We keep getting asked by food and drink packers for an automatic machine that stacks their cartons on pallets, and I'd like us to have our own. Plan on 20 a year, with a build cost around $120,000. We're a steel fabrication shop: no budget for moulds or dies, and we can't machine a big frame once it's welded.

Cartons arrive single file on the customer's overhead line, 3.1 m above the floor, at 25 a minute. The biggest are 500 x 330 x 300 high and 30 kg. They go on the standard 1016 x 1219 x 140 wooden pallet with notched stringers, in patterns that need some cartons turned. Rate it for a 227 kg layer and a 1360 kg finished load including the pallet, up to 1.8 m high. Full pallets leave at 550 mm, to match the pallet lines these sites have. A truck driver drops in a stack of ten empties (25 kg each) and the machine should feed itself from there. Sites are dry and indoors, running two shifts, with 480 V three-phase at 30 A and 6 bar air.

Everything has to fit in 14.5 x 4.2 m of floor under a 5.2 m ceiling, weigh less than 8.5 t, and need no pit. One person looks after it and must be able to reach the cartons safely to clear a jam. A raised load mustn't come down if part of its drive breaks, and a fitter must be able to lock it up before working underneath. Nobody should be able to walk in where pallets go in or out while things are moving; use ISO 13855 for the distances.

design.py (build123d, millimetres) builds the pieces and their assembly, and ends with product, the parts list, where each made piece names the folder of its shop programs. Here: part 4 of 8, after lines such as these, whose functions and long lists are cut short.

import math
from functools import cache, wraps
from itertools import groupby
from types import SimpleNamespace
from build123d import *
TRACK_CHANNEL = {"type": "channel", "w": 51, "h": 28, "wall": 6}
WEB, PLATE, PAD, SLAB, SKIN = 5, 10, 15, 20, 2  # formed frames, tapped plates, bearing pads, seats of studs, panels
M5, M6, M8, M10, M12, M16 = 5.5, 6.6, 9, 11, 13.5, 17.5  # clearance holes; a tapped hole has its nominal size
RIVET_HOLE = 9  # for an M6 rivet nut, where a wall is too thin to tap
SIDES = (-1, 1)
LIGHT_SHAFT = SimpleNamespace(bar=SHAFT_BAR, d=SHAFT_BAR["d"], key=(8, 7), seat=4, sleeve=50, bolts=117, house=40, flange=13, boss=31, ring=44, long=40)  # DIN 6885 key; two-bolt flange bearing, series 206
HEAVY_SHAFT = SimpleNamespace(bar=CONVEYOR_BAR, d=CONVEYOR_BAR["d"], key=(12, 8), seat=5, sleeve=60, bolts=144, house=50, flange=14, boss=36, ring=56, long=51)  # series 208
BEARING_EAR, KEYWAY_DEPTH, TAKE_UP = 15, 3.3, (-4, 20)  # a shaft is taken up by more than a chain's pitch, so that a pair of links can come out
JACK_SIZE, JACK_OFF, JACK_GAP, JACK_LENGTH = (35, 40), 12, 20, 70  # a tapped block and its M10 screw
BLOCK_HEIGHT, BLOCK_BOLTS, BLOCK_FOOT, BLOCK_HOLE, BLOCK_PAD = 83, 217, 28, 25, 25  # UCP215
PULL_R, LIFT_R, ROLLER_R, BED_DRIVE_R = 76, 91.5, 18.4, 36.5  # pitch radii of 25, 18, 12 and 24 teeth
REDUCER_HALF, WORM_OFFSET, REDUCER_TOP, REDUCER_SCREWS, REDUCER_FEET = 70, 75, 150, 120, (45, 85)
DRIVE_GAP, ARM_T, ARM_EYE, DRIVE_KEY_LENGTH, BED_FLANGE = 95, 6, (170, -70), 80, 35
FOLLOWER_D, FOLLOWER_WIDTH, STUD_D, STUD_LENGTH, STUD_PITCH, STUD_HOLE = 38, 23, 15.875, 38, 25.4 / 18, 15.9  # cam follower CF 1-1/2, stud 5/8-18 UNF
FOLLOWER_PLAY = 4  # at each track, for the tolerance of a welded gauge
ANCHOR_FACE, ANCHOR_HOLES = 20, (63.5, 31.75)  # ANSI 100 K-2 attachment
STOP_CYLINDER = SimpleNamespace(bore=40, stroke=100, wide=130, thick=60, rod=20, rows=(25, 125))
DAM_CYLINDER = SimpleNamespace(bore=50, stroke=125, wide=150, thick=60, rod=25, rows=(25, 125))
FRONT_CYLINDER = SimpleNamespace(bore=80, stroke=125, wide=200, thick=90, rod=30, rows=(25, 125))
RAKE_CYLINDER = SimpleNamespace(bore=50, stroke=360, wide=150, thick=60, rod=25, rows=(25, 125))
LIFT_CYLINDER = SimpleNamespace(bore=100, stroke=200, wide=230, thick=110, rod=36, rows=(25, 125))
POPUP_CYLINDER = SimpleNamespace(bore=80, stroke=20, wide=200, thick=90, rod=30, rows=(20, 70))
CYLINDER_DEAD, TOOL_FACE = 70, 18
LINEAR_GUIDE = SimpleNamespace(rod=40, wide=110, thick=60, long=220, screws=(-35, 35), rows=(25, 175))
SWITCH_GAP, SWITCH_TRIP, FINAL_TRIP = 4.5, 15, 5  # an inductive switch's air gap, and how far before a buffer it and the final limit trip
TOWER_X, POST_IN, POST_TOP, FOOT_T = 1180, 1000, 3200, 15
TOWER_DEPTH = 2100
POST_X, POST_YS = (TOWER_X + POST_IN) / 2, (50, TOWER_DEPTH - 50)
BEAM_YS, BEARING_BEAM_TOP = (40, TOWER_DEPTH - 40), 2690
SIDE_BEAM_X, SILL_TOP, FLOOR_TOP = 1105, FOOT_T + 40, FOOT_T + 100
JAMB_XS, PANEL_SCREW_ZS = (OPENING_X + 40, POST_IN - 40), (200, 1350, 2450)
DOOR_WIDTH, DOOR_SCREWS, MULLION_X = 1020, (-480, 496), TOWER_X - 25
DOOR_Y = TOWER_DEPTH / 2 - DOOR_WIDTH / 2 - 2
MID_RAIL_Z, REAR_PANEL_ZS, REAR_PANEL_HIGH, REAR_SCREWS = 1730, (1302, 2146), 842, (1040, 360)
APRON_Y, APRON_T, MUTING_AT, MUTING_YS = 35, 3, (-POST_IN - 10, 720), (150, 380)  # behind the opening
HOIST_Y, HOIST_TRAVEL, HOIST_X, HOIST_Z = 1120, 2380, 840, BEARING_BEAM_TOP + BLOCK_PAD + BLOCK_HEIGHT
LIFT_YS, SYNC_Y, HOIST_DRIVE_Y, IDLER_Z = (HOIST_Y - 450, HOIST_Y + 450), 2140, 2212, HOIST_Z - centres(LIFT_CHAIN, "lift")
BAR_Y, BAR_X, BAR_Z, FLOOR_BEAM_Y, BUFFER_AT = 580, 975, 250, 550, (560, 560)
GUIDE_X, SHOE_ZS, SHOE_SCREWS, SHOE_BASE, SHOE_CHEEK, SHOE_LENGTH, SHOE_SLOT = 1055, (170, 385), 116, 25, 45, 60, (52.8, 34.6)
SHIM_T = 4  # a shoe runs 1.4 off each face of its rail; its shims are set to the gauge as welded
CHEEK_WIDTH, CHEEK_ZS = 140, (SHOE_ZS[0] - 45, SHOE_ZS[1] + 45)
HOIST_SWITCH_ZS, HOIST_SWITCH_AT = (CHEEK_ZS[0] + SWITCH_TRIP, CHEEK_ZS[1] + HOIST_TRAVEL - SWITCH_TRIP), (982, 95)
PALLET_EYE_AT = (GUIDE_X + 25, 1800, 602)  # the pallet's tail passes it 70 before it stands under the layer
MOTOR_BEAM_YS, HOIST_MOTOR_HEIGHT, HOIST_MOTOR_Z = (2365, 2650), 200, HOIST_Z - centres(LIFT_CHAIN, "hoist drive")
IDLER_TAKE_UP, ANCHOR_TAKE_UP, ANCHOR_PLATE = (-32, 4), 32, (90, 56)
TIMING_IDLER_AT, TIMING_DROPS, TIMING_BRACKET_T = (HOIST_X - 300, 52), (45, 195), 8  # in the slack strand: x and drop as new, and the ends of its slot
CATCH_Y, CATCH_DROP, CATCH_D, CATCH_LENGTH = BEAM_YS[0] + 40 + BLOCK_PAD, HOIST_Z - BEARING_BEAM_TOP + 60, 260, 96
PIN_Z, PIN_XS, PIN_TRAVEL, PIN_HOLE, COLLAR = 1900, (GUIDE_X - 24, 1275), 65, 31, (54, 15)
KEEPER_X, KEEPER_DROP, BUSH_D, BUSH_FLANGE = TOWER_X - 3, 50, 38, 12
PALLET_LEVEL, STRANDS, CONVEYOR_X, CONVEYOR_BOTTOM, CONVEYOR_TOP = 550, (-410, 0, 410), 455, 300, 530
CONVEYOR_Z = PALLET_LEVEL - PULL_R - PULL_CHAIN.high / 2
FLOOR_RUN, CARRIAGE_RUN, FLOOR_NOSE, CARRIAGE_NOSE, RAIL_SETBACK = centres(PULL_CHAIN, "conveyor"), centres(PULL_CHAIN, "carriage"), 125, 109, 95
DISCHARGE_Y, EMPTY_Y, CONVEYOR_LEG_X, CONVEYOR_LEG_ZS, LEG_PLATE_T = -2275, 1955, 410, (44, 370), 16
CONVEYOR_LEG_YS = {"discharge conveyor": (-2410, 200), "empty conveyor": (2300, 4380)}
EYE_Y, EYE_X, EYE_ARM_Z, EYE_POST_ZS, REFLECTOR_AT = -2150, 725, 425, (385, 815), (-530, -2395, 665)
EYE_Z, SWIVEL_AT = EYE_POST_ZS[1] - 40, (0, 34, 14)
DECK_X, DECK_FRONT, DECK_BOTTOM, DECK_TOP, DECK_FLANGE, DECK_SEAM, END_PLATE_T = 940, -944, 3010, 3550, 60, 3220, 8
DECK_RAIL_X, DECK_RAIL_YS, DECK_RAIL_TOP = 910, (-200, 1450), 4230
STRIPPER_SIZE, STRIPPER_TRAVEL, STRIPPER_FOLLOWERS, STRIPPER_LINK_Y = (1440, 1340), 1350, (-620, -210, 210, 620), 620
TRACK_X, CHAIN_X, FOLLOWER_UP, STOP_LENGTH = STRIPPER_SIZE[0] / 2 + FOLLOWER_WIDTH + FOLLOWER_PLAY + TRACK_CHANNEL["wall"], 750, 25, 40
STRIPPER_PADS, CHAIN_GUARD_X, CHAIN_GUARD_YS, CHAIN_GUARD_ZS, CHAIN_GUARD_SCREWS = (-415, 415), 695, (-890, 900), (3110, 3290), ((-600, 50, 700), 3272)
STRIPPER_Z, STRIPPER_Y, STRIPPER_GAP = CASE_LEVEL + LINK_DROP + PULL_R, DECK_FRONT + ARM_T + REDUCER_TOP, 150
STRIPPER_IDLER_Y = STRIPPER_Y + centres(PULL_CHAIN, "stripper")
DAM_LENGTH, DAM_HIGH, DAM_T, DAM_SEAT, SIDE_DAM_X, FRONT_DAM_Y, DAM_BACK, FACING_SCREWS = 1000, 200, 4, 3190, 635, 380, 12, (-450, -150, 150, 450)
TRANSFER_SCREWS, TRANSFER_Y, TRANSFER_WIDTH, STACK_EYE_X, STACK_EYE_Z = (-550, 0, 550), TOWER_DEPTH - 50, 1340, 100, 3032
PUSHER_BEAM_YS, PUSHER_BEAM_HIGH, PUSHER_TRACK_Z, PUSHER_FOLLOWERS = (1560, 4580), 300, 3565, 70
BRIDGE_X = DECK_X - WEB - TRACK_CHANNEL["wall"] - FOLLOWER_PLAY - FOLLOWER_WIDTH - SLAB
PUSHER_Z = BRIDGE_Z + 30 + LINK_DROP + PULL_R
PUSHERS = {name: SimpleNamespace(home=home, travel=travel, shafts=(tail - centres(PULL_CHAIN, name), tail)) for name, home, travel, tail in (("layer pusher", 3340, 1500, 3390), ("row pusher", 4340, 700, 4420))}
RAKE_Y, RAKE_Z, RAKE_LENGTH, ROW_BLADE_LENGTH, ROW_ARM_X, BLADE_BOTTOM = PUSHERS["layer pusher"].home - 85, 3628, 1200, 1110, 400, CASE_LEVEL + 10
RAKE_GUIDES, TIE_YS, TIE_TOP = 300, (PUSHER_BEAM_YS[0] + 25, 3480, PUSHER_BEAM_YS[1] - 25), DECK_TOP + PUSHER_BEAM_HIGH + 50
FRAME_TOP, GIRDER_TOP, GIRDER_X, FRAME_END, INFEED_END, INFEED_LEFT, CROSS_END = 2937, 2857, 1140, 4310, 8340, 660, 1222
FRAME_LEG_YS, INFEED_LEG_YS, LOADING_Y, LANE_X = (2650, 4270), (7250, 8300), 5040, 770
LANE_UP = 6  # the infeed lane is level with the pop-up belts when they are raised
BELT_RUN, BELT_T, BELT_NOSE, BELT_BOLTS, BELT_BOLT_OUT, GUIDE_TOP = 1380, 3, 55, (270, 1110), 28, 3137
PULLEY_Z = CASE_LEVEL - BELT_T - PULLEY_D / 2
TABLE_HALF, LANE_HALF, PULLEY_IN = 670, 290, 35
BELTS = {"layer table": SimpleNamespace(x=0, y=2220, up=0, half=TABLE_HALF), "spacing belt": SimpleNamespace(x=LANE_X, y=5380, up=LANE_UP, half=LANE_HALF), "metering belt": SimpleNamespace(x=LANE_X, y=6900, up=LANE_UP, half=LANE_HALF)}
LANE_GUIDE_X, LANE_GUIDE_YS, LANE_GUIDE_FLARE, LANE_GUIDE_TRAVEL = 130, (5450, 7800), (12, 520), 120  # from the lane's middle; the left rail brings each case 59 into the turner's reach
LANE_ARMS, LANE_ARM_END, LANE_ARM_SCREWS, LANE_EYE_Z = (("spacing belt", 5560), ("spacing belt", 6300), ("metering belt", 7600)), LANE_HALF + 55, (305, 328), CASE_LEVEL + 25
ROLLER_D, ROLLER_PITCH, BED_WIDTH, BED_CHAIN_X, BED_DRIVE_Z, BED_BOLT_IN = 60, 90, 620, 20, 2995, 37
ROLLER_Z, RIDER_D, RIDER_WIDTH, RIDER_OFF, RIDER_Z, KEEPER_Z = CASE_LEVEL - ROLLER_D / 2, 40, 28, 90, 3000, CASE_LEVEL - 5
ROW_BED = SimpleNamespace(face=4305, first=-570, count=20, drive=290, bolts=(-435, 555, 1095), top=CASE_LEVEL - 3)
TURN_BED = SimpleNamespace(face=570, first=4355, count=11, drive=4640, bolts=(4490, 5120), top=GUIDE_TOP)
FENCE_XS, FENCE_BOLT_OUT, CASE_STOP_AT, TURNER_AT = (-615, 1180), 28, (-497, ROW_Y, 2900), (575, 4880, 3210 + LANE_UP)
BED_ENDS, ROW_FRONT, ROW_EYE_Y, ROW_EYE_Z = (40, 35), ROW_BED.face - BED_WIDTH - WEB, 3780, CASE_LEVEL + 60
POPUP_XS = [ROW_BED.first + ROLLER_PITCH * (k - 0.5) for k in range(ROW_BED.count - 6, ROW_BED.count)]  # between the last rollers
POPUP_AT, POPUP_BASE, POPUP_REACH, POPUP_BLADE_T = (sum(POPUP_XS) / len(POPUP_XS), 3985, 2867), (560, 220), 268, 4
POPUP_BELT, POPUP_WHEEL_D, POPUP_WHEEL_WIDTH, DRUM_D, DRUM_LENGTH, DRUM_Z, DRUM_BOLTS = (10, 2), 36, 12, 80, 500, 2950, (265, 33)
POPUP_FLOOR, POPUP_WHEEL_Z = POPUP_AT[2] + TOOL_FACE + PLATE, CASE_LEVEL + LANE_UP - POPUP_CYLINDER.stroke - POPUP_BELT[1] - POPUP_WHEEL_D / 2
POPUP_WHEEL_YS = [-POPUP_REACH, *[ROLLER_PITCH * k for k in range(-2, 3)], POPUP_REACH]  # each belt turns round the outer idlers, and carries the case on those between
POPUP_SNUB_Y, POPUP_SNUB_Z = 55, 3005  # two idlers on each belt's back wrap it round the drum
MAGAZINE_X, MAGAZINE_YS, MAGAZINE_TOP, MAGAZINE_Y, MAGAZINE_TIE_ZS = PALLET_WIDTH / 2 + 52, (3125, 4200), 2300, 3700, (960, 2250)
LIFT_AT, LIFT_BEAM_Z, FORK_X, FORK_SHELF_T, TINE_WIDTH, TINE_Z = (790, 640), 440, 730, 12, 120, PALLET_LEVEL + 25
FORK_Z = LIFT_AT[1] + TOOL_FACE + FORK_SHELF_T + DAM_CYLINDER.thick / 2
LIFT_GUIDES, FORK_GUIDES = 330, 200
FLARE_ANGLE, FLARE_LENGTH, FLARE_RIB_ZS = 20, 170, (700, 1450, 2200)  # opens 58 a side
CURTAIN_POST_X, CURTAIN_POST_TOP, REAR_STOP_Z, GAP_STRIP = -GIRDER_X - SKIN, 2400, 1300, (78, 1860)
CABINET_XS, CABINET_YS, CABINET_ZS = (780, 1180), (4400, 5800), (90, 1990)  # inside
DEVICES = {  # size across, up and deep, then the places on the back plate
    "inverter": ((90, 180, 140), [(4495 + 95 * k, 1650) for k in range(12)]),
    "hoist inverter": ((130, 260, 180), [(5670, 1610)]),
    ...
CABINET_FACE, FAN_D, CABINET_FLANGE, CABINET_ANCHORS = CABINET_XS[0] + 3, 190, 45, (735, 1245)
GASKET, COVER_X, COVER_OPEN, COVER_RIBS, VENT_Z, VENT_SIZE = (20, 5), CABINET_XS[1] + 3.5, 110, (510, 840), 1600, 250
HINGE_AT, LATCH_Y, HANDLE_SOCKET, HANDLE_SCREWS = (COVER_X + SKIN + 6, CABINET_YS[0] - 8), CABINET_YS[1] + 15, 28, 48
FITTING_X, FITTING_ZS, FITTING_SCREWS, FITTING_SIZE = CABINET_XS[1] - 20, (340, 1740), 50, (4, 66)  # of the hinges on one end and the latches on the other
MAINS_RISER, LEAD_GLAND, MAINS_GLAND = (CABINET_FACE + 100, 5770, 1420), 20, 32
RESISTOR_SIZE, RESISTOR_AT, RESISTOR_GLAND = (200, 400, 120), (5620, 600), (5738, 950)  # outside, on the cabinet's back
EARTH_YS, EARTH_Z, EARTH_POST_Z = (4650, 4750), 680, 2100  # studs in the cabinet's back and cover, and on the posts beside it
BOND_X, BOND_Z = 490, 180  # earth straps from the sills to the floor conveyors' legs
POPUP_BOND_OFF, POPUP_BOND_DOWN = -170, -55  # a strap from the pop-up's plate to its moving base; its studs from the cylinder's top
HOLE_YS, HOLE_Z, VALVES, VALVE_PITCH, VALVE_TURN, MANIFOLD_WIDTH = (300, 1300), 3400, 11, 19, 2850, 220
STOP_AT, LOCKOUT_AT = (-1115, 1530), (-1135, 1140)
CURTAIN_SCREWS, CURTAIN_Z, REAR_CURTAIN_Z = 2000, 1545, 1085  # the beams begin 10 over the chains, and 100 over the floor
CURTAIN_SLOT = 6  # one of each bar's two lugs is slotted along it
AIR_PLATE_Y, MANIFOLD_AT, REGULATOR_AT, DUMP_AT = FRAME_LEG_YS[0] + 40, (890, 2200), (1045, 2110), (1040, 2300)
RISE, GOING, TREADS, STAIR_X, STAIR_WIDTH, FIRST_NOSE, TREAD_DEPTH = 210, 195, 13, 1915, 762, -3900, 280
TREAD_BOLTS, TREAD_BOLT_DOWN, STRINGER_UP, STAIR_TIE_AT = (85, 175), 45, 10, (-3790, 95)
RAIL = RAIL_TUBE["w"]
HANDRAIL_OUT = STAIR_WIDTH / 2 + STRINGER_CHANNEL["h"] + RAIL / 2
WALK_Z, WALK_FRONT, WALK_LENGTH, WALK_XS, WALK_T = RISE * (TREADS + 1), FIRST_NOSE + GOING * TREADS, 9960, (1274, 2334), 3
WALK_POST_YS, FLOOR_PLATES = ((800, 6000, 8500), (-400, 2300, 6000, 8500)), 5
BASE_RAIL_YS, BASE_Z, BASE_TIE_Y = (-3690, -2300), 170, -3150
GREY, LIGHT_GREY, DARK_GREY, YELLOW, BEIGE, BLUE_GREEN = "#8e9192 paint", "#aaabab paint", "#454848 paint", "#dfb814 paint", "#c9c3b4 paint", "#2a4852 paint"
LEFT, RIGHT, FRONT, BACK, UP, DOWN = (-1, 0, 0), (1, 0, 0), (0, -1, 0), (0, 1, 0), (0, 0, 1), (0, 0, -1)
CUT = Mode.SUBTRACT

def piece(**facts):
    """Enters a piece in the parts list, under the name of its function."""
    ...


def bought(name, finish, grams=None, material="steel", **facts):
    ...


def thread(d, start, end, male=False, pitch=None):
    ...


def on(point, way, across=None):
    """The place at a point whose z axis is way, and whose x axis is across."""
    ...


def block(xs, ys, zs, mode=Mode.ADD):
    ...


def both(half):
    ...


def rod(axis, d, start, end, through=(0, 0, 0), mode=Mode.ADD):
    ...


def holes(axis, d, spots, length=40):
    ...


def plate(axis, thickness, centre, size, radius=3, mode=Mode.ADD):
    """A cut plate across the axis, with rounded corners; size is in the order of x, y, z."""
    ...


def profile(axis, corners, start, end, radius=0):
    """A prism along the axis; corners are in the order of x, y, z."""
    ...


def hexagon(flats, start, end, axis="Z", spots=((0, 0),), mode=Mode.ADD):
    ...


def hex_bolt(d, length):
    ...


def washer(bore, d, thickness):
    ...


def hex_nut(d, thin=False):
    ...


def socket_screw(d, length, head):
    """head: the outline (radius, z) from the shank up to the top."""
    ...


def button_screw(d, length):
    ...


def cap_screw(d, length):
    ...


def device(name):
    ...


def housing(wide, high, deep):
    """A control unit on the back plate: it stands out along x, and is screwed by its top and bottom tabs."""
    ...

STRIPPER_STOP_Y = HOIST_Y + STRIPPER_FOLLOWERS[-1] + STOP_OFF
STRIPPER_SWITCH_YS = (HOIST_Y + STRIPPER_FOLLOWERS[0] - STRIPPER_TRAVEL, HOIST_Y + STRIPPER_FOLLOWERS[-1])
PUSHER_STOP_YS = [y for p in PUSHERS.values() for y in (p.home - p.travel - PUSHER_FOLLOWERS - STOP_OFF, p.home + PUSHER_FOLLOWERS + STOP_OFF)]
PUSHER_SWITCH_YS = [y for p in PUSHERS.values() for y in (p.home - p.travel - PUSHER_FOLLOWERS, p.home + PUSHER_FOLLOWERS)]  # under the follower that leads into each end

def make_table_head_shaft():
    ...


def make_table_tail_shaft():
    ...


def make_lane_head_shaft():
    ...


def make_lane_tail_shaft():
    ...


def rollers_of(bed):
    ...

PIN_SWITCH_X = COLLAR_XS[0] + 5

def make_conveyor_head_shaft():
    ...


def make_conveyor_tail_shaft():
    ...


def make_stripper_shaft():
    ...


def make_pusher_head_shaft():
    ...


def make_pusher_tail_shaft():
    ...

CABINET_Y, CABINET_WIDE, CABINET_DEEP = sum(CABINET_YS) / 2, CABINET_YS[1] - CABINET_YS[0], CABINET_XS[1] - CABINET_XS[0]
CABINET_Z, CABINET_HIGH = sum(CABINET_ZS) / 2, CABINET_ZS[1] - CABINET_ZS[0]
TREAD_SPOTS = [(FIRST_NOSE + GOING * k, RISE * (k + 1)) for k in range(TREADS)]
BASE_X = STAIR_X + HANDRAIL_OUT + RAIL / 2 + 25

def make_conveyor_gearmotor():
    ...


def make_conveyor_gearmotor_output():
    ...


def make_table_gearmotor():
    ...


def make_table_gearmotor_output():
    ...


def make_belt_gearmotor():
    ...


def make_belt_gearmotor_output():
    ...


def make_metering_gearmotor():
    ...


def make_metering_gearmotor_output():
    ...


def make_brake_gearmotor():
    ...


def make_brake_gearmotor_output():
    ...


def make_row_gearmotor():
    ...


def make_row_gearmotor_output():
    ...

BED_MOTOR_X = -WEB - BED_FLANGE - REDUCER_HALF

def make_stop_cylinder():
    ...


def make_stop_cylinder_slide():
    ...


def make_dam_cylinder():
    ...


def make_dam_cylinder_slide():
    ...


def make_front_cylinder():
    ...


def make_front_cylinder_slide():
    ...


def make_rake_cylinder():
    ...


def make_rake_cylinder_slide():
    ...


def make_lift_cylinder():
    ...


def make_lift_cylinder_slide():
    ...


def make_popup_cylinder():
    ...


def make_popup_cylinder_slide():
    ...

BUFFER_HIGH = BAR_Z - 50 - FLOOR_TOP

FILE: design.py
@bought("ribbed tube plug 50 x 50", "black plastic", material="LDPE")
def make_tube_plug():
    with BuildPart() as part:
        plate("Z", 4, (0, 0, 2), (50, 50), 6)
        plate("Z", 14, (0, 0, -7), (44.04, 44.04), 3)  # its ribs stand 0.5 proud until it is pressed in
        block(both(19), both(19), (-14, 0), CUT)
    return part.part


@bought("bar grating stair tread 762 x 280 with checker nosing", "#9b9c9e zinc steel", 7000)
def make_tread():
    half = STAIR_WIDTH / 2
    with BuildPart() as part:
        for side in SIDES:
            block((side * half, side * (half - WEB)), (0, TREAD_DEPTH), (-65, 0))  # carrier plates
        with Locations((0, (TREAD_DEPTH + 30) / 2, 0)), GridLocations(1, 30.5, 1, 9):
            Box(STAIR_WIDTH, 5, 25, align=(Align.CENTER, Align.CENTER, Align.MAX))  # bearing bars
        with Locations((0, TREAD_DEPTH / 2, 0)), GridLocations(102, 1, 7, 1):
            Box(6, TREAD_DEPTH, 6, align=(Align.CENTER, Align.CENTER, Align.MAX))  # cross rods
        block(both(half), (0, 30), (-4, 0))
        block(both(half), (0, 4), (-32, 0))
        with Locations(Plane.XZ * Pos(0, -17)), GridLocations(50, 1, 15, 1):
            Cone(9, 5, 3, align=(Align.CENTER, Align.CENTER, Align.MIN))  # the nosing's dimples
        holes("X", M10, [(x, y, -TREAD_BOLT_DOWN) for x in both(half) for y in TREAD_BOLTS])
    return part.part


# Bought: controls, sensors and air

@bought("inverter 480 V 1.5 kW with heat sink, fan, safe torque off, encoder input and brake output", "#2d3033 plastic", 1400, "PC-ABS V0")
def make_inverter():
    return device("inverter")


@bought("inverter 480 V 7.5 kW with heat sink, fan, safe torque off, encoder input, brake output and braking chopper", "#2d3033 plastic", 4500, "PC-ABS V0")
def make_hoist_inverter():
    return device("hoist inverter")


@bought("programmable controller rack 24 V, 64 inputs, 32 outputs", "#3a3d40 plastic", 4000, "PC-ABS V0")
def make_controller():
    return device("controller")


@bought("circuit breaker 480 V 3 A, three poles", "#dedcd6 plastic", 400, "PA6 V0")
def make_control_breaker():
    return device("control breaker")


@bought("circuit breaker 480 V 20 A, three poles", "#dedcd6 plastic", 400, "PA6 V0")
def make_drive_breaker():
    return device("drive breaker")


@bought("braking resistor 75 ohm, 4 kW for 10 s a minute, in a touch-proof cage with thermal switch", "zinc steel", 5000)
def make_braking_resistor():
    return housing(*RESISTOR_SIZE)


@bought("crimp ring terminal M6 for 6 mm2 earth wire", "chrome", 3, "copper")
def make_earth_lug():
    with BuildPart() as part:
        rod("Z", 13, 0, 1)
        block(both(3), (0, 16), (0, 1))
        block(both(3.5), (12, 24), (0, 7))
        rod("Z", M6, 0, 1, mode=CUT)
    return part.part


@bought("power supply 480 V to 24 V 10 A", "aluminium", 1500, "aluminium")
def make_power_supply():
    return device("power supply")


@bought("programmable safety relay 24 V with muting, 24 safe inputs and 6 outputs", "#c0281e plastic", 650, "PC-ABS V0")
def make_safety_relay():
    return device("safety relay")


@bought("safety contactor 480 V 37 A, coil 24 V", "#55585a plastic", 600, "PA6-GF30 V0")
def make_contactor():
    return device("contactor")


@bought("lockable isolator switch 480 V 30 A with fuses and earth terminal", "#2d3033 plastic", 2500, "PA6-GF30 V0")
def make_isolator():
    with BuildPart() as part:
        add(device("isolator"))
        rod("X", 12, 0, COVER_X - 5 - CABINET_FACE)  # its shaft reaches the handle in the door
    return part.part


@bought("padlockable isolator handle with door interlock", "#c0281e plastic", 150, "PA6-GF30 V0", threads=[thread(5, (0, 0, z), (10, 0, z)) for z in both(HANDLE_SCREWS / 2)])
def make_isolator_handle():
    with BuildPart() as part:
        block((0, 14), both(33), both(33))
        block((14, 40), both(8), both(30))
        rod("X", HANDLE_SOCKET, -25, 0)
        rod("X", 16, -25, 0, mode=CUT)
        holes("X", 5, [(0, 0, z) for z in both(HANDLE_SCREWS / 2)], 20)
    return part.part


@bought("outlet grille 250 with filter mat", "#9a9c96 plastic", 450, "PC-ABS V0", threads=[thread(5, (0, 0, z), (10, 0, z)) for z in both(VENT_SIZE / 2 - 12)])
def make_outlet_filter():
    with BuildPart() as part:
        block((0, 14), both(VENT_SIZE / 2), both(VENT_SIZE / 2))
        rod("X", FAN_D, 0, 10, mode=CUT)
        with Locations(Plane.YZ), GridLocations(1, 14, 1, 13):
            Box(FAN_D, 8, 28, mode=CUT)
        holes("X", 5, [(0, 0, z) for z in both(VENT_SIZE / 2 - 12)], 20)
    return part.part


@bought("self-adhesive foam gasket 20 x 5", "black rubber", material="EPDM foam")
def make_door_gasket():
    with BuildPart() as part:
        for inset, mode in ((12, Mode.ADD), (12 + GASKET[0], CUT)):
            plate("X", GASKET[1], (-GASKET[1] / 2, 0, 0), (CABINET_WIDE - 2 * inset, CABINET_HIGH - 2 * inset), 10, mode)
    return part.part


DOOR_HINGE, DOOR_LATCH = f"door hinge 12 x 120 with a weld-on leaf and a stop at {COVER_OPEN} degrees", "screw-on quarter-turn door clamp with detent, for a square key"


@bought(DOOR_HINGE, BEIGE)
def make_hinge_post():
    (thick, high), wall = FITTING_SIZE, CABINET_YS[0] - HINGE_AT[1]
    with BuildPart() as part:
        rod("Z", 12, -high, 0)
        rod("Z", 6, 0, 50.2)
        rod("Z", 10, 50.2, 53)
        block((-45, 0), (wall - thick, wall), (-high, 0))
        holes("Y", M5, [(FITTING_X - HINGE_AT[0], wall, z - high / 2) for z in both(FITTING_SCREWS / 2)])
        with Locations(Rot(0, 0, -COVER_OPEN)):
            block((-2, 4), (0, 45), (-30, -1))
            block((-2, 4), (25, 45), (-30, 25))  # the stop
    return part.part


@bought(DOOR_HINGE, BEIGE)
def make_hinge_leaf():
    with BuildPart() as part:
        rod("Z", 12, 0, 50)
        block((-6, -2), (0, 45), (0, 50))
        rod("Z", 6.1, 0, 50, mode=CUT)
    return part.part


@bought(DOOR_LATCH, BEIGE)
def make_latch_body():
    (thick, high), wall = FITTING_SIZE, CABINET_YS[1] - LATCH_Y
    with BuildPart() as part:
        block((-40, 0), both(wall), both(15))
        block((-40, 0), (wall, wall + thick), both(high / 2))
        holes("Y", M5, [(FITTING_X - CABINET_XS[1], wall, z) for z in both(FITTING_SCREWS / 2)])
        rod("X", 10.1, -35, 0, mode=CUT)
    return part.part


@bought(DOOR_LATCH, "zinc steel")
def make_latch_cam():
    face = COVER_X + SKIN - CABINET_XS[1]
    with BuildPart() as part:
        rod("X", 10, -34, face)
        profile("Y", [(face, -5), (face + 3, -14), (face + WEB, -14), (face + WEB, 14), (face + 3, 14), (face, 5)], -40, 10)  # its ramps draw the door onto the gasket
        block((face, face + 15), both(4), both(4))
    return part.part


@bought("filter fan 24 V 20 W, 250 m3/h", "#9a9c96 plastic", 1200, "PC-ABS V0")
def make_filter_fan():
    with BuildPart() as part:
        add(device("filter fan"))
        rod("X", FAN_D, 0, 100, mode=CUT)
        rod("X", 70, 20, 90)
        with BuildSketch(Plane.YZ.offset(50)):
            with PolarLocations(FAN_D / 4 + 5, 7):
                Rectangle(FAN_D / 2, 22)
        extrude(amount=4)
    return part.part


def gland(size, bore):
    """Its shoulder stands on z = 0."""
    with BuildPart() as part:
        rod("Z", size, -8, 0)
        hexagon(size + 4, 0, size)
        rod("Z", size + 2, size, size + 6)
        rod("Z", bore, -8, size + 6, mode=CUT)
    return part.part


def gland_nut(size):
    with BuildPart() as part:
        hexagon(size + 6, 0, 5)
        rod("Z", size, 0, 5, mode=CUT)
    return part.part


def gland_thread(size, male=False):
    return [thread(size, (0, 0, 0), (0, 0, -8 if male else 5), male, 1.5)]


@bought("cable gland M20 x 1.5 for 5 to 12 mm", "#9a9c96 plastic", material="PA6 V0", threads=gland_thread(LEAD_GLAND, True))
def make_lead_gland():
    return gland(LEAD_GLAND, 12.2)


@bought("gland locknut M20 x 1.5", "#9a9c96 plastic", material="PA6 V0", threads=gland_thread(LEAD_GLAND))
def make_lead_gland_nut():
    return gland_nut(LEAD_GLAND)


@bought("cable gland M32 x 1.5 for 13 to 21 mm", "#9a9c96 plastic", material="PA6 V0", threads=gland_thread(MAINS_GLAND, True))
def make_mains_gland():
    return gland(MAINS_GLAND, 18.2)


@bought("gland locknut M32 x 1.5", "#9a9c96 plastic", material="PA6 V0", threads=gland_thread(MAINS_GLAND))
def make_mains_gland_nut():
    return gland_nut(MAINS_GLAND)


@bought("terminal row with earth bar", "#9a9c96 plastic", 2500, "PA6 V0")
def make_terminal_row():
    return device("terminal row")


@bought("diffuse photo-eye 24 V with background suppression, 2 m", "#e2c018 plastic", 80, "PBT-GF30")
def make_photo_eye():
    """Screwed down on z = 0; it looks along z."""
    with BuildPart() as part:
        block(both(20), both(10), (0, 4))
        block(both(16), (10, 45), (0, 40))
        rod("Z", 20, 40, 42, (0, 28, 0))  # lens
        holes("Z", M5, [(x, 0, 0) for x in both(12)])
    return part.part


EYE_PLACE = on((EYE_X - RAIL / 2, EYE_Y, EYE_Z), LEFT, UP)


@bought("retroreflective photo-eye 24 V, 6 m, on a clamping ball swivel", "#e2c018 plastic", 110, "PBT-GF30")
def make_reflex_eye():
    """Its barrel is aimed at the reflector."""
    aim = (EYE_PLACE.inverse() * Pos(REFLECTOR_AT)).position - Vector(SWIVEL_AT)
    with BuildPart() as part:
        block(both(20), both(10), (0, 4))
        block(both(16), (10, SWIVEL_AT[1] + 16), (0, SWIVEL_AT[2]))
        holes("Z", M5, [(x, 0, 0) for x in both(12)])
        with Locations(on(SWIVEL_AT, aim)):
            Sphere(13)
            Cylinder(9, 50, align=(Align.CENTER, Align.CENTER, Align.MIN))
    return part.part


@bought("retroreflector 84", "white plastic", 40, "acrylic")
def make_reflector():
    with BuildPart() as part:
        rod("Z", 84, 0, 8)
        with Locations((0, 0, 8)):
            CounterBoreHole(M5 / 2, 6, 4, 8)
    return part.part


def barrel():
    """It looks out of its face at z = 0."""
    with BuildPart() as part:
        rod("Z", 12, 0, 40)
        rod("Z", 10, 40, 55)
    return part.part


BARREL_THREAD = [thread(12, (0, 0, 0), (0, 0, 40), True, 1)]


@bought("inductive proximity switch M12 x 1, range 8, 24 V", "chrome", 30, "brass", threads=BARREL_THREAD)
def make_proximity_switch():
    return barrel()


@bought("inductive safety switch M12 x 1, range 8, 24 V, two safe outputs", "chrome", 30, "brass", threads=BARREL_THREAD)
def make_safety_switch():
    return barrel()


@bought("diffuse photo-eye M12 x 1 with background suppression, 600 mm, 24 V", "chrome", 30, "brass", threads=BARREL_THREAD)
def make_barrel_eye():
    return barrel()


@bought("safety light curtain bar 2000, resolution 14, 24 V", YELLOW, 3200, "aluminium")
def make_light_curtain():
    with BuildPart() as part:  # one bar sends and the other receives; here they are one piece
        block(both(CURTAIN_SCREWS / 2 + 12), both(15), (0, 4))
        block(both(CURTAIN_SCREWS / 2 - 15), both(17), (0, 40))
        block(both(CURTAIN_SCREWS / 2 - 17), (16, 17), (10, 30), CUT)  # its window looks along y
        holes("Z", M5, [(-CURTAIN_SCREWS / 2, 0, 0)])
        with BuildSketch():
            with Locations((CURTAIN_SCREWS / 2, 0)):
                SlotCenterToCenter(CURTAIN_SLOT, M5)
        extrude(amount=4, mode=CUT)
    return part.part


def wall_unit(wide, high, deep):
    """A housing on z = 0, with two tabs for screws 100 apart along x."""
    block(both(high / 2), both(wide / 2), (0, deep))
    block(both(60), both(12), (0, 4))
    holes("Z", M5, [(x, 0, 0) for x in both(50)], 8)


STOP_STATION = "emergency stop station with reset button, two contacts 24 V"


@bought(STOP_STATION, "#dedcd6 plastic", 200, "PC")
def make_stop_station():
    with BuildPart() as part:
        wall_unit(70, 80, 55)
        rod("Z", 12, 55, 58, (-30, 25, 0))  # reset
    return part.part


@bought(STOP_STATION, "#a3161a plastic", 30, "PC")
def make_stop_button():
    with BuildPart() as part:
        rod("Z", 24, 55, 68)
        rod("Z", 44, 68, 82)
        fillet(part.edges().sort_by(Axis.Z)[-1], 8)
    return part.part


@bought("air lockout and dump valve 1/2 NPT", "#7d4a44 paint", 900, "aluminium")
def make_lockout_valve():
    with BuildPart() as part:
        wall_unit(60, 80, 50)
        rod("Z", 14, 50, 75)
        block(both(35), both(8), (75, 88))
    return part.part


@bought("air filter and regulator 1/2 NPT, 5.5 bar, with pressure switch", "#3d5f8f paint", 1100, "aluminium")
def make_air_regulator():
    with BuildPart() as part:
        wall_unit(70, 80, 80)
        rod("Y", 52, -150, 110, (0, 0, 52))
        rod("Z", 45, 80, 100)
    return part.part


@bought("monitored safety dump valve 1/2 NPT with soft start, 24 V", "#3d5f8f paint", 900, "aluminium")
def make_dump_valve():
    with BuildPart() as part:
        wall_unit(60, 80, 70)
        rod("Z", 30, 70, 120)  # silencer
    return part.part


@bought(f"solenoid valve terminal 24 V, {VALVES} exhaust-centre 5/3 valves and 32 sensor inputs", "#2d3033 plastic", 4400, "aluminium")
def make_valve_manifold():
    with BuildPart() as part:
        wall_unit(MANIFOLD_WIDTH, 80, 40)
        with Locations((0, 0, 40)), GridLocations(1, VALVE_PITCH, 1, VALVES):
            Box(76, 16, 45, align=(Align.CENTER, Align.CENTER, Align.MIN))
    return part.part


@bought("operator touch screen 24 V with stop and reset buttons", "#3a3d40 plastic", 4500, "PC-ABS")
def make_touch_screen():
    with BuildPart() as part:
        block((0, 70), both(150), both(120))
        block((0, 4), both(178), both(15))
        block((67, 70), (-135, 75), both(85), CUT)
        rod("X", 40, 70, 95, (0, 112, 50))
        rod("X", 24, 70, 80, (0, 112, -40))
        holes("X", M5, [(0, y, 0) for y in both(165)])
    return part.part


BEACON, BEACON_POLE, BEACON_TIER = "signal tower 24 V, red, amber and green, with sounder", 190, 50


def beacon_tier(tier, high=BEACON_TIER):
    with BuildPart() as part:
        rod("Z", 50, BEACON_POLE + tier * BEACON_TIER, BEACON_POLE + tier * BEACON_TIER + high)
    return part.part


@bought(BEACON, "#4a4c4c plastic", 250, "aluminium", threads=[thread(12, (0, 0, 0), (0, 0, -ARM_T), True)])
def make_beacon_pole():
    with BuildPart() as part:
        rod("Z", 12, -ARM_T, 0)
        rod("Z", 18, 0, BEACON_POLE)
        rod("Z", 50, BEACON_POLE - 25, BEACON_POLE)
    return part.part


@bought(BEACON, "#12705a plastic", 60, "PC")
def make_green_lamp():
    return beacon_tier(0)


@bought(BEACON, "#d08a2a plastic", 60, "PC")
def make_amber_lamp():
    return beacon_tier(1)


@bought(BEACON, "#a3161a plastic", 60, "PC")
def make_red_lamp():
    return beacon_tier(2)


@bought(BEACON, "black plastic", 120, "PC")
def make_sounder():
    return beacon_tier(3, 100)


# What the machine holds

@bought("carton 240 x 400 x 230", "#c0976f cardboard", 5000, "card", prop=True)
def make_carton():
    with BuildPart() as part:
        block(both(120), both(200), (0, 230))
        block(both(2), both(200), (227, 230), CUT)  # between its flaps
    return part.part


@bought("roll of stretch film 500 mm", "white plastic", 9000, "LDPE", prop=True)
def make_film_roll():
    with BuildPart() as part:
        rod("Y", 180, *both(250), (0, 0, 90))
        rod("Y", 76, *both(250), (0, 0, 90), CUT)
    return part.part


# Fasteners. Those on shafts, followers and moving bodies go in with threadlocker. M5 screws in 3 mm walls hold light units only, at 2.5 N m.

@piece(bought="ISO4017 M8x20")
def make_bolt_m8x20():
    return hex_bolt(8, 20)


@piece(bought="ISO4017 M8x35")
def make_bolt_m8x35():
    return hex_bolt(8, 35)


@piece(bought="ISO4017 M8x45")
def make_bolt_m8x45():
    return hex_bolt(8, 45)


@piece(bought="ISO4017 M10x25")
def make_bolt_m10x25():
    return hex_bolt(10, 25)


@piece(bought="ISO4017 M10x45")
def make_bolt_m10x45():
    return hex_bolt(10, 45)


@piece(bought="ISO4017 M10x70")
def make_jack_screw():
    return hex_bolt(10, JACK_LENGTH)


@piece(bought="ISO4017 M12x25")
def make_bolt_m12x25():
    return hex_bolt(12, 25)


@piece(bought="ISO4017 M12x35")
def make_bolt_m12x35():
    return hex_bolt(12, 35)


@piece(bought="ISO4017 M12x120")
def make_bolt_m12x120():
    return hex_bolt(12, 120)


@piece(bought="ISO4017 M16x25")
def make_bolt_m16x25():
    return hex_bolt(16, 25)


@piece(bought="ISO4017 M16x65")
def make_bolt_m16x65():
    return hex_bolt(16, 65)


@piece(bought="ISO4017 M16x90")
def make_bolt_m16x90():
    return hex_bolt(16, 90)


@piece(bought="ISO4017 M20x55")
def make_bolt_m20x55():
    return hex_bolt(20, 55)


@piece(bought="ISO4017 M20x120")
def make_bolt_m20x120():
    return hex_bolt(20, 120)


@piece(bought="ISO4035 M12x1")
def make_switch_nut():
    return hex_nut(12, thin=True)


@piece(bought="ISO4035 M16")
def make_lock_nut_m16():
    return hex_nut(16, thin=True)


@piece(bought="ISO4035 M20")
def make_lock_nut_m20():
    return hex_nut(20, thin=True)


@piece(bought="ISO4032 M6")
def make_nut_m6():
    return hex_nut(6)


@piece(bought="ISO4032 M10")
def make_nut_m10():
    return hex_nut(10)


@piece(bought="ISO4032 M12")
def make_nut_m12():
    return hex_nut(12)


@piece(bought="ISO4032 M16")
def make_nut_m16():
    return hex_nut(16)


@piece(bought="ISO4032 M20")
def make_nut_m20():
    return hex_nut(20)


@bought("hexagon nut 5/8-18 UNF", "zinc steel", threads=[thread(STUD_D, (0, 0, 0), (0, 0, 13.9), pitch=STUD_PITCH)])
def make_stud_nut():
    return hex_nut(STUD_D)


@bought("large washer ISO 7093 M8", "zinc steel")
def make_large_washer():
    return washer(8.4, 24, 2)


@piece(bought="ISO7089 M20")
def make_washer_m20():
    return washer(21, 37, 3)


@bought("knurled rivet nut M6, flush", "zinc steel", threads=[thread(6, (0, 0, 0), (0, 0, -14))])
def make_rivet_nut():
    with BuildPart() as part:  # without the bulge that setting raises behind the wall
        rod("Z", RIVET_HOLE + 0.02, -14, 0)
        rod("Z", 6, -14, 0, mode=CUT)
    return part.part


@piece(bought="ISO7380 M5x10")
def make_button_screw_m5():
    return button_screw(5, 10)


@piece(bought="ISO7380 M6x12")
def make_button_screw_m6():
    return button_screw(6, 12)


@piece(bought="ISO7380 M6x16")
def make_button_screw_m6x16():
    return button_screw(6, 16)


@piece(bought="ISO7380 M8x16")
def make_button_screw_m8():
    return button_screw(8, 16)


@piece(bought="ISO4762 M8x16")
def make_cap_screw_m8():
    return cap_screw(8, 16)


@piece(bought="ISO4762 M10x70")
def make_cap_screw_m10x70():
    return cap_screw(10, 70)


@piece(bought="ISO4762 M10x100")
def make_cap_screw_m10x100():
    return cap_screw(10, 100)


@piece(bought="ISO4762 M10x120")
def make_cap_screw_m10x120():
    return cap_screw(10, 120)


@piece(bought="ISO10642 M6x16")
def make_countersunk_screw():
    return socket_screw(6, 16, [(3, -3.72), (6.72, 0)])


@piece(bought="ISO4026 M8x10")
def make_set_screw_m8():
    return socket_screw(8, 10, [(4, 0)])


@piece(bought="ISO4026 M12x16")
def make_set_screw_m12():
    return socket_screw(12, 16, [(6, 0)])


# Where things stand

def facing(point, way, top):
    """The place at a point whose z axis is way, and whose y axis is top."""
    return on(point, way, Vector(top).cross(Vector(way)))


def handed(side, x, y, z=0):
    """A right-hand piece's place, or the same turned half round for the left."""
    return Pos(side * x, y, z) * Rot(0, 0, 90 - 90 * side)


def shaft_line(name, unit, place, half, shaft, sprockets=(), size=LIGHT_SHAFT, drive=None, gap=DRIVE_GAP, slot=None):
    """A cross shaft with its two bearings; name is its body, and drive its gearmotor's two pieces. A pallet conveyor's bearings lie level, the others stand upright."""
    across, reach = (UP, size.house) if size is LIGHT_SHAFT else (BACK, size.bolts / 2 + BEARING_EAR)
    seats = [place * on((side * half, 0, 0), (side, 0, 0), across) for side in SIDES]
    jacks = [place * on((side * (half + JACK_OFF), -reach, 0), FRONT, (side, 0, 0)) for side in SIDES if not drive and unit != "pushers"]
    return SimpleNamespace(name=name, unit=unit, place=place, half=half, shaft=shaft, sprockets=sprockets, size=size, seats=seats, jacks=jacks, drive=drive, reducer=place * Pos(-half - gap - REDUCER_HALF, 0, 0), slot=slot)


CONVEYORS = {"discharge conveyor": (DISCHARGE_Y, FLOOR_RUN), "hoist conveyor": (HOIST_Y - CARRIAGE_RUN / 2, CARRIAGE_RUN), "empty conveyor": (EMPTY_Y, FLOOR_RUN)}
FLOOR_CONVEYORS = {name: CONVEYORS[name][0] + FLOOR_RUN / 2 for name in CONVEYOR_LEG_YS}
CONVEYOR_MOTOR, BRAKE_MOTOR = (make_conveyor_gearmotor, make_conveyor_gearmotor_output), (make_brake_gearmotor, make_brake_gearmotor_output)
MOTORS = {"layer table": (make_table_gearmotor, make_table_gearmotor_output), "spacing belt": (make_belt_gearmotor, make_belt_gearmotor_output), "metering belt": (make_metering_gearmotor, make_metering_gearmotor_output),
          "layer pusher": BRAKE_MOTOR, "row pusher": (make_row_gearmotor, make_row_gearmotor_output)}
STRIPPER_LINE = shaft_line("stripper shaft", "deck", Pos(0, STRIPPER_Y, STRIPPER_Z), DECK_X, make_stripper_shaft, both(CHAIN_X), drive=BRAKE_MOTOR, gap=STRIPPER_GAP)
LINES = [STRIPPER_LINE]
for name, (y, run) in CONVEYORS.items():
    LINES += [shaft_line(name, name, Pos(0, y, CONVEYOR_Z), CONVEYOR_X, make_conveyor_head_shaft, STRANDS, HEAVY_SHAFT, CONVEYOR_MOTOR),
              shaft_line(name + " tail", name, Pos(0, y + run, CONVEYOR_Z), CONVEYOR_X, make_conveyor_tail_shaft, STRANDS, HEAVY_SHAFT)]
for name, pusher in PUSHERS.items():
    LINES += [shaft_line(name + " shaft", "pushers", Pos(0, pusher.shafts[0], PUSHER_Z), DECK_X, make_pusher_head_shaft, both(CHAIN_X), drive=MOTORS[name]),
              shaft_line(name + " tail", "pushers", Pos(0, pusher.shafts[1], PUSHER_Z), DECK_X, make_pusher_tail_shaft, both(CHAIN_X))]
for name, run in BELTS.items():
    head, tail = (make_table_head_shaft, make_table_tail_shaft) if run.half == TABLE_HALF else (make_lane_head_shaft, make_lane_tail_shaft)
    LINES += [shaft_line(name, name, Pos(run.x, run.y, PULLEY_Z + run.up), run.half + WEB, head, drive=MOTORS[name], slot=FRONT),
              shaft_line(name + " tail", name, Pos(run.x, run.y + BELT_RUN, PULLEY_Z + run.up), run.half + WEB, tail, slot=BACK)]
PULLEYS, DRIVEN = [s for s in LINES if s.slot], [s for s in LINES if s.drive]
LIGHT_LINES, HEAVY_LINES = ([s for s in LINES if s.size is size] for size in (LIGHT_SHAFT, HEAVY_SHAFT))
LANES = {name: run for name, run in BELTS.items() if run.half == LANE_HALF}
LANE_PADS = [(unit, side, Pos(LANE_X, 0, 0) * handed(side, 0, y, GUIDE_TOP + LANE_UP + PLATE)) for side in SIDES for unit, y in LANE_ARMS]
LANE_RAILS = {side: Pos(LANE_X + side * (LANE_GUIDE_X + RAIL / 2), LANE_GUIDE_YS[1], GUIDE_TOP + LANE_UP + PLATE + WEB / 2) * Rot(0, 90 - 90 * side, 0) for side in SIDES}
HUNG = [s for s in DRIVEN if s is not STRIPPER_LINE]  # held by a torque arm
STRIPPER_REDUCER = STRIPPER_LINE.reducer * Rot(90, 0, 0)

BEDS = {"row rollers": (ROW_BED, on((0, ROW_BED.face, 0), UP, FRONT), BACK), "turning rollers": (TURN_BED, Pos(TURN_BED.face, 0, LANE_UP), LEFT)}
BED_MOTORS = {name: at * Pos(BED_MOTOR_X, bed.drive, BED_DRIVE_Z) * Rot(180 * (bed is ROW_BED), 0, 0) for name, (bed, at, _) in BEDS.items()}
BED_HUBS = {name: at * Pos(BED_CHAIN_X, bed.drive, BED_DRIVE_Z) for name, (bed, at, _) in BEDS.items()}
RIDERS = [(name, at * on((0, bed.drive + y, RIDER_Z), RIGHT)) for name, (bed, at, _) in BEDS.items() for y in both(RIDER_OFF)]
ROLLERS = [(f"{name[:-1]} {k + 1}", name, at * Pos(0, y, ROLLER_Z), way) for name, (bed, at, way) in BEDS.items() for k, y in enumerate(rollers_of(bed))]

HOIST_LINES = {name: Pos(x, 0, z) * Rot(0, 0, 90) for name, x, z in (("hoist shaft", -HOIST_X, HOIST_Z), ("second hoist shaft", HOIST_X, HOIST_Z), ("hoist motor", -HOIST_X, HOIST_MOTOR_Z))}
HOIST_SHAFTS = ("hoist shaft", "second hoist shaft")
DUPLEX = ("hoist motor", "hoist shaft")
CATCHES = {name: HOIST_LINES[name] * Pos(CATCH_Y, 0, 0) for name in HOIST_SHAFTS}
CATCH_SEATS = [at * on((BLOCK_FOOT, d, -CATCH_DROP), RIGHT) for at in CATCHES.values() for d in both(BLOCK_BOLTS / 2)]
TIMING_IDLER = Pos(TIMING_IDLER_AT[0], SYNC_Y, HOIST_Z - TIMING_IDLER_AT[1]) * Rot(0, 0, 90)
BLOCK_SEATS = [(HOIST_LINES[name] * Pos(y, d, BLOCK_FOOT - BLOCK_HEIGHT), [(0, math.copysign(100, y - HOIST_Y), 0)]) for name in HOIST_SHAFTS for y in BEAM_YS for d in both(BLOCK_BOLTS / 2)]
BLOCK_WAYS = ((BEAM_YS[0], FRONT, 260), (BEAM_YS[1], BACK, 300))
MOTOR_SEATS = [HOIST_LINES["hoist motor"] * Pos(y, d, -HOIST_MOTOR_HEIGHT) for y in MOTOR_BEAM_YS for d in both(BLOCK_BOLTS / 2)]
LIFTING = [(name, y) for name in HOIST_SHAFTS for y in LIFT_YS]
CORNERS = [(side, end) for side in SIDES for end in SIDES]
LIFT_IDLERS = {f"lift idler {k + 1}": Pos(side * HOIST_X, HOIST_Y + end * (LIFT_YS[1] - HOIST_Y), IDLER_Z) * Rot(0, 0, 90 * end) for k, (side, end) in enumerate(CORNERS)}
ANCHORS = [Pos(side * HOIST_X + LIFT_R, HOIST_Y + end * (LIFT_YS[1] - HOIST_Y), BAR_Z) * Rot(90 + 90 * end, 0, 0) for side, end in CORNERS]
ANCHOR_JACKS = [on(at.position + Vector(ANCHOR_FACE + JACK_SIZE[0] - JACK_OFF, 0, ANCHOR_PLATE[1] / 2), UP, LEFT) for at in ANCHORS]
LOCK_PINS = {name: handed(side, 0, HOIST_Y + side * BAR_Y, PIN_Z) for name, side in (("front lock pin", -1), ("rear lock pin", 1))}
SHOES = [[on((side * (BAR_X + PAD + SHIM_T), HOIST_Y + end * BAR_Y, z), (side, 0, 0), BACK) for side, end in CORNERS] for z in SHOE_ZS]
SHOE_WAYS = (450, 240)
TOP_BUFFERS = [(side * (BAR_X + 10), HOIST_Y + end * BAR_Y, CHEEK_ZS[1] + HOIST_TRAVEL + BUFFER_HIGH) for side, end in CORNERS]
STRIPPER_IDLERS = {name: handed(side, CHAIN_X, STRIPPER_IDLER_Y, STRIPPER_Z) for name, side in (("left stripper idler", -1), ("right stripper idler", 1))}
LINKS = [(body, unit, handed(side, CHAIN_X, y, z - PULL_R)) for body, unit, y, z in [("stripper", "deck", STRIPPER_LINK_Y, STRIPPER_Z), *((name, "pushers", p.home, PUSHER_Z) for name, p in PUSHERS.items())] for side in SIDES]
FOLLOWERS = [("stripper", on((side * STRIPPER_SIZE[0] / 2, HOIST_Y + y, DECK_BOTTOM + FOLLOWER_UP), (side, 0, 0))) for y in STRIPPER_FOLLOWERS for side in SIDES]
FOLLOWERS += [(name, on((side * (BRIDGE_X + SLAB), p.home + y, PUSHER_TRACK_Z + FOLLOWER_UP), (side, 0, 0))) for name, p in PUSHERS.items() for y in both(PUSHER_FOLLOWERS) for side in SIDES]
THRUST_PADS = {side: [("stripper", on((side * STRIPPER_SIZE[0] / 2, HOIST_Y + y, DECK_BOTTOM + FOLLOWER_UP), (side, 0, 0))) for y in STRIPPER_PADS]
               + [(name, on((side * (BRIDGE_X + SLAB), p.home, PUSHER_TRACK_Z + FOLLOWER_UP), (side, 0, 0))) for name, p in PUSHERS.items()] for side in SIDES}  # the sprung ones hold each slide to the track that has the switches
STRIPPER_TRACK = {side: facing((side * TRACK_X, 0, DECK_BOTTOM + TRACK_CHANNEL["w"] / 2), BACK, (-side, 0, 0)) for side in SIDES}
PUSHER_TRACK = {side: facing((side * (DECK_X - WEB), 0, PUSHER_TRACK_Z + TRACK_CHANNEL["w"] / 2), BACK, (-side, 0, 0)) for side in SIDES}
TRACK_STOPS = [(unit, tracks[side] * on((0, TRACK_CHANNEL["wall"], y), BACK, UP)) for unit, tracks, ys in (("frame", STRIPPER_TRACK, [STRIPPER_STOP_Y]), ("pushers", PUSHER_TRACK, PUSHER_STOP_YS)) for y in ys for side in SIDES]
SWITCH_SUNK = TRACK_CHANNEL["wall"] + FOLLOWER_PLAY - SWITCH_GAP
SWITCHES = [tracks[1] * on((0, SWITCH_SUNK, y), FRONT) for tracks, ys in ((STRIPPER_TRACK, STRIPPER_SWITCH_YS), (PUSHER_TRACK, PUSHER_SWITCH_YS)) for y in ys]
SWITCH_NUTS = [at * Pos(0, 0, SWITCH_SUNK) for at in SWITCHES] + [on((HOIST_SWITCH_AT[0], HOIST_Y - BAR_Y - HOIST_SWITCH_AT[1], z), FRONT) for z in HOIST_SWITCH_ZS]
SWITCHES += [on((HOIST_SWITCH_AT[0], HOIST_Y - BAR_Y - CHEEK_WIDTH / 2 - SWITCH_GAP, z), FRONT) for z in HOIST_SWITCH_ZS]
FINAL_BRACKET = Pos(0, HOIST_Y + BAR_Y, CHEEK_ZS[1] + HOIST_TRAVEL - FINAL_TRIP) * Rot(0, 0, 180)
FINAL_LIMIT = FINAL_BRACKET * on((HOIST_SWITCH_AT[0], -CHEEK_WIDTH / 2 - SWITCH_GAP, 0), FRONT)
PIN_SWITCHES = [at * on((PIN_SWITCH_X, 0, -COLLAR[0] / 2 - SWITCH_GAP), DOWN) for at in LOCK_PINS.values()]
BARREL_EYES = {"row eye": on((FENCE_XS[0], ROW_EYE_Y, ROW_EYE_Z), LEFT), "corner eye": on((LANE_X, ROW_FRONT, ROW_EYE_Z), FRONT),
               "spacing eye": on((LANE_X - LANE_HALF, BELTS["spacing belt"].y + BELT_RUN / 2, LANE_EYE_Z + LANE_UP), LEFT)}  # each lies flush in a wall, and looks out across the cases' path

SWITCH_NUTS += [FINAL_BRACKET * on((HOIST_SWITCH_AT[0], -HOIST_SWITCH_AT[1], 0), FRONT), *[at * on((PIN_SWITCH_X, 0, -KEEPER_DROP), DOWN) for at in LOCK_PINS.values()], *[at * Pos(0, 0, WEB) for at in BARREL_EYES.values()]]


CYLINDERS = [(STOP_CYLINDER, make_stop_cylinder, make_stop_cylinder_slide), (DAM_CYLINDER, make_dam_cylinder, make_dam_cylinder_slide), (FRONT_CYLINDER, make_front_cylinder, make_front_cylinder_slide),
             (RAKE_CYLINDER, make_rake_cylinder, make_rake_cylinder_slide), (LIFT_CYLINDER, make_lift_cylinder, make_lift_cylinder_slide), (POPUP_CYLINDER, make_popup_cylinder, make_popup_cylinder_slide)]


def air_axis(unit, size, place, parent="frame", span=None):
    """With a span, a linear guide stands so far to each side of the cylinder, and takes its side loads."""
    body, slide = next(pieces for kind, *pieces in CYLINDERS if kind is size)
    guides = [place * Pos(x, (LINEAR_GUIDE.thick - size.thick) / 2, 0) for x in (both(span) if span else ())]
    return SimpleNamespace(unit=unit, size=size, place=place, parent=parent, body=body, slide=slide, guides=guides, top=tuple(Plane(place).y_dir))


HANDS = {"left": -1, "right": 1}
LIFTS = {f"{hand} lift": air_axis(f"{hand} magazine", LIFT_CYLINDER, facing((side * LIFT_AT[0], MAGAZINE_Y, LIFT_AT[1]), UP, (side, 0, 0)), span=LIFT_GUIDES) for hand, side in HANDS.items()}
FORKS = {f"{hand} fork": air_axis(f"{hand} magazine", DAM_CYLINDER, facing((side * FORK_X, MAGAZINE_Y, FORK_Z), (-side, 0, 0), UP), f"{hand} lift", FORK_GUIDES) for hand, side in HANDS.items()}
SIDE_DAMS = {f"{hand} dam": air_axis("deck", DAM_CYLINDER, facing((side * (SIDE_DAM_X + DAM_BACK + TOOL_FACE), HOIST_Y, DAM_SEAT + DAM_CYLINDER.thick / 2), (-side, 0, 0), UP)) for hand, side in HANDS.items()}
FRONT_DAM = air_axis("deck", FRONT_CYLINDER, facing((0, FRONT_DAM_Y - DAM_BACK - TOOL_FACE, DAM_SEAT + FRONT_CYLINDER.thick / 2), BACK, UP))
DAMS = SIDE_DAMS | {"front dam": FRONT_DAM}
RAKE = air_axis("pushers", RAKE_CYLINDER, facing((0, RAKE_Y, RAKE_Z), DOWN, FRONT), "layer pusher", RAKE_GUIDES)
CASE_STOP, TURNER = air_axis("case stop", STOP_CYLINDER, facing(CASE_STOP_AT, UP, LEFT)), air_axis("turning rollers", STOP_CYLINDER, facing(TURNER_AT, RIGHT, UP))
POPUP, DRUM_PLACE = air_axis("popup", POPUP_CYLINDER, facing(POPUP_AT, UP, LEFT)), Pos(*POPUP_AT[:2], DRUM_Z)
POPUP_IDLERS = {f"popup idler {k + 1}": Pos(x, POPUP_AT[1] + y, POPUP_WHEEL_Z) for k, (x, y) in enumerate((x, y) for x in POPUP_XS for y in POPUP_WHEEL_YS)}
POPUP_SNUBS = {f"popup snub {k + 1}": Pos(x, POPUP_AT[1] + y, POPUP_SNUB_Z) for k, (x, y) in enumerate((x, y) for x in POPUP_XS for y in both(POPUP_SNUB_Y))}
POPUP_WHEELS = POPUP_IDLERS | POPUP_SNUBS
AIR_AXES = {**LIFTS, **FORKS, **DAMS, "rake": RAKE, "case stop": CASE_STOP, "turner": TURNER, "popup": POPUP}
STOPS = {"case stop": CASE_STOP, "turner": TURNER}

STAIR_RAIL_XS = [STAIR_X + side * HANDRAIL_OUT for side in SIDES]
RAIL_XS = (WALK_XS[0] - RAIL / 2, WALK_XS[1] + RAIL / 2)
WALK_END = WALK_FRONT + WALK_LENGTH
WALK_POSTS = [[(x + 40, y) for y in ys] for x, ys in zip(WALK_XS, WALK_POST_YS)]
FRAME_LEGS = [(x, y) for x in (INFEED_LEFT, GIRDER_X) for y in INFEED_LEG_YS]
FLARES = {hand + " magazine": Pos(side * MAGAZINE_X, MAGAZINE_YS[1], FLARE_RIB_ZS[1]) * Rot(0, 90 - 90 * side, 0) for hand, side in HANDS.items()}
CONVEYOR_LEGS = [(unit, x, y) for unit, ys in CONVEYOR_LEG_YS.items() for y in ys for x in both(CONVEYOR_LEG_X)]
BASE_FEET = [(BASE_X, BASE_RAIL_YS[0] + 80), (BASE_X, BASE_RAIL_YS[1] - 50), (STAIR_X + 50, BASE_TIE_Y)]
TREAD_SEATS = [on((STAIR_X + side * (STAIR_WIDTH / 2 - WEB), y + d, z - TREAD_BOLT_DOWN), (-side, 0, 0)) for side in SIDES for y, z in TREAD_SPOTS for d in TREAD_BOLTS if y + d < WALK_FRONT - 15]
SIDE_PANELS = [Pos(side * (TOWER_X + SKIN / 2), TOWER_DEPTH / 2 + end * (TOWER_DEPTH / 2 - DOOR_Y), 0) * Rot(0, 0, 90 + 90 * end) for side, end in CORNERS]
EYES = {"stack eye": facing((STACK_EYE_X, TRANSFER_Y - 40, STACK_EYE_Z), FRONT, UP), "pallet eye": facing(PALLET_EYE_AT, LEFT, UP),
        **{f"muting eye {k + 1}": facing((MUTING_AT[0], y, MUTING_AT[1]), RIGHT, UP) for k, y in enumerate(MUTING_YS)}}
CURTAINS = [facing((side * JAMB_XS[0], 40, CURTAIN_Z), BACK, (-side, 0, 0)) for side in SIDES]
CURTAINS += [facing((x, LOADING_Y - 40, REAR_CURTAIN_Z), FRONT, way) for x, way in ((CURTAIN_POST_X, RIGHT), (INFEED_LEFT, LEFT))]
STOP_PLACE, LOCKOUT_PLACE = (on((x, 0, z), FRONT, UP) for x, z in (STOP_AT, LOCKOUT_AT))
REAR_STOP_PLACE = on((CURTAIN_POST_X, LOADING_Y + 40, REAR_STOP_Z), BACK, UP)
MANIFOLD_PLACE, REGULATOR_PLACE, DUMP_PLACE = (on((x, AIR_PLATE_Y + WEB, z), BACK, across) for (x, z), across in ((MANIFOLD_AT, UP), (REGULATOR_AT, LEFT), (DUMP_AT, LEFT)))
REFLECTOR_PLACE, BEACON_PLACE = on(REFLECTOR_AT, RIGHT), Pos(DECK_RAIL_X, DECK_RAIL_YS[0] + 10, DECK_RAIL_TOP + ARM_T)
FEET = [(unit, Pos(x, y, 0) * Rot(0, 0, 180 * (x < 0)), CONVEYOR_LEG_ZS[0]) for unit, x, y in CONVEYOR_LEGS] + [("catwalk", Pos(x, y, 0), BASE_Z - 25) for x, y in BASE_FEET]
ANCHORED = range(2, len(CONVEYOR_LEGS))  # all the conveyors' feet but the first pair
DOOR_PLACE, DOOR_HINGES = Pos(COVER_X, CABINET_Y, CABINET_Z), [Pos(*HINGE_AT, z + FITTING_SIZE[1] / 2) for z in FITTING_ZS]
LATCHES = {f"door latch {k + 1}": Pos(CABINET_XS[1], LATCH_Y, z) for k, z in enumerate(FITTING_ZS)}
FITTING_SEATS = [on((FITTING_X, y + end * FITTING_SIZE[0], z + d), (0, end, 0)) for end, y in zip(SIDES, CABINET_YS) for z in FITTING_ZS for d in both(FITTING_SCREWS / 2)]
ISOLATOR_HANDLE, OUTLET_FILTER = Pos(COVER_X + SKIN, *DEVICES["isolator"][1][0]), Pos(COVER_X + SKIN, CABINET_Y, VENT_Z)
RESISTOR_PLACE, RESISTOR_LEAD = Pos(CABINET_XS[0], *RESISTOR_AT) * Rot(0, 0, 180), on((CABINET_XS[0], *RESISTOR_GLAND), LEFT)
EARTH_STUDS = [facing((CABINET_FACE, EARTH_YS[0], EARTH_Z), RIGHT, UP), facing((COVER_X, EARTH_YS[1], EARTH_Z), LEFT, UP)]
SILL_BONDS = [facing((BOND_X, y, SILL_TOP), UP, BACK) for y in POST_YS]
LEG_BONDS = {unit: facing((CONVEYOR_LEG_X + 40, min(ys, key=abs), BOND_Z), RIGHT, DOWN) for unit, ys in CONVEYOR_LEG_YS.items()}
FRAME_EARTH, CATWALK_EARTH = facing((GIRDER_X, FRAME_END, EARTH_POST_Z), BACK, UP), facing((WALK_XS[0], WALK_POST_YS[0][1], EARTH_POST_Z), LEFT, UP)
EARTH_SEATS = [("catwalk", CATWALK_EARTH), *[("fittings", at) for at in (FRAME_EARTH, *SILL_BONDS, *LEG_BONDS.values())]]
POPUP_BONDS = {"frame": POPUP.place * facing((POPUP_BOND_OFF, -POPUP_CYLINDER.thick / 2, POPUP_BOND_DOWN), BACK, DOWN), "popup": Pos(POPUP_AT) * facing((POPUP_BOND_OFF, 0, TOOL_FACE), DOWN, FRONT)}

# Seats of the rivet nuts, each on the face of its wall
JAMB_SEATS = [on((side * x, 0, z), FRONT) for x in JAMB_XS for side in SIDES for z in PANEL_SCREW_ZS]
SIDE_SEATS = [on((side * TOWER_X, (at * Pos(0, y, 0)).position.Y, z), (side, 0, 0)) for at, (side, _) in zip(SIDE_PANELS, CORNERS) for y in DOOR_SCREWS for z in PANEL_SCREW_ZS]
REAR_SEATS = [[on((x, TOWER_DEPTH, z + d), BACK) for x in both(REAR_SCREWS[0]) for d in both(REAR_SCREWS[1])] for z in REAR_PANEL_ZS]
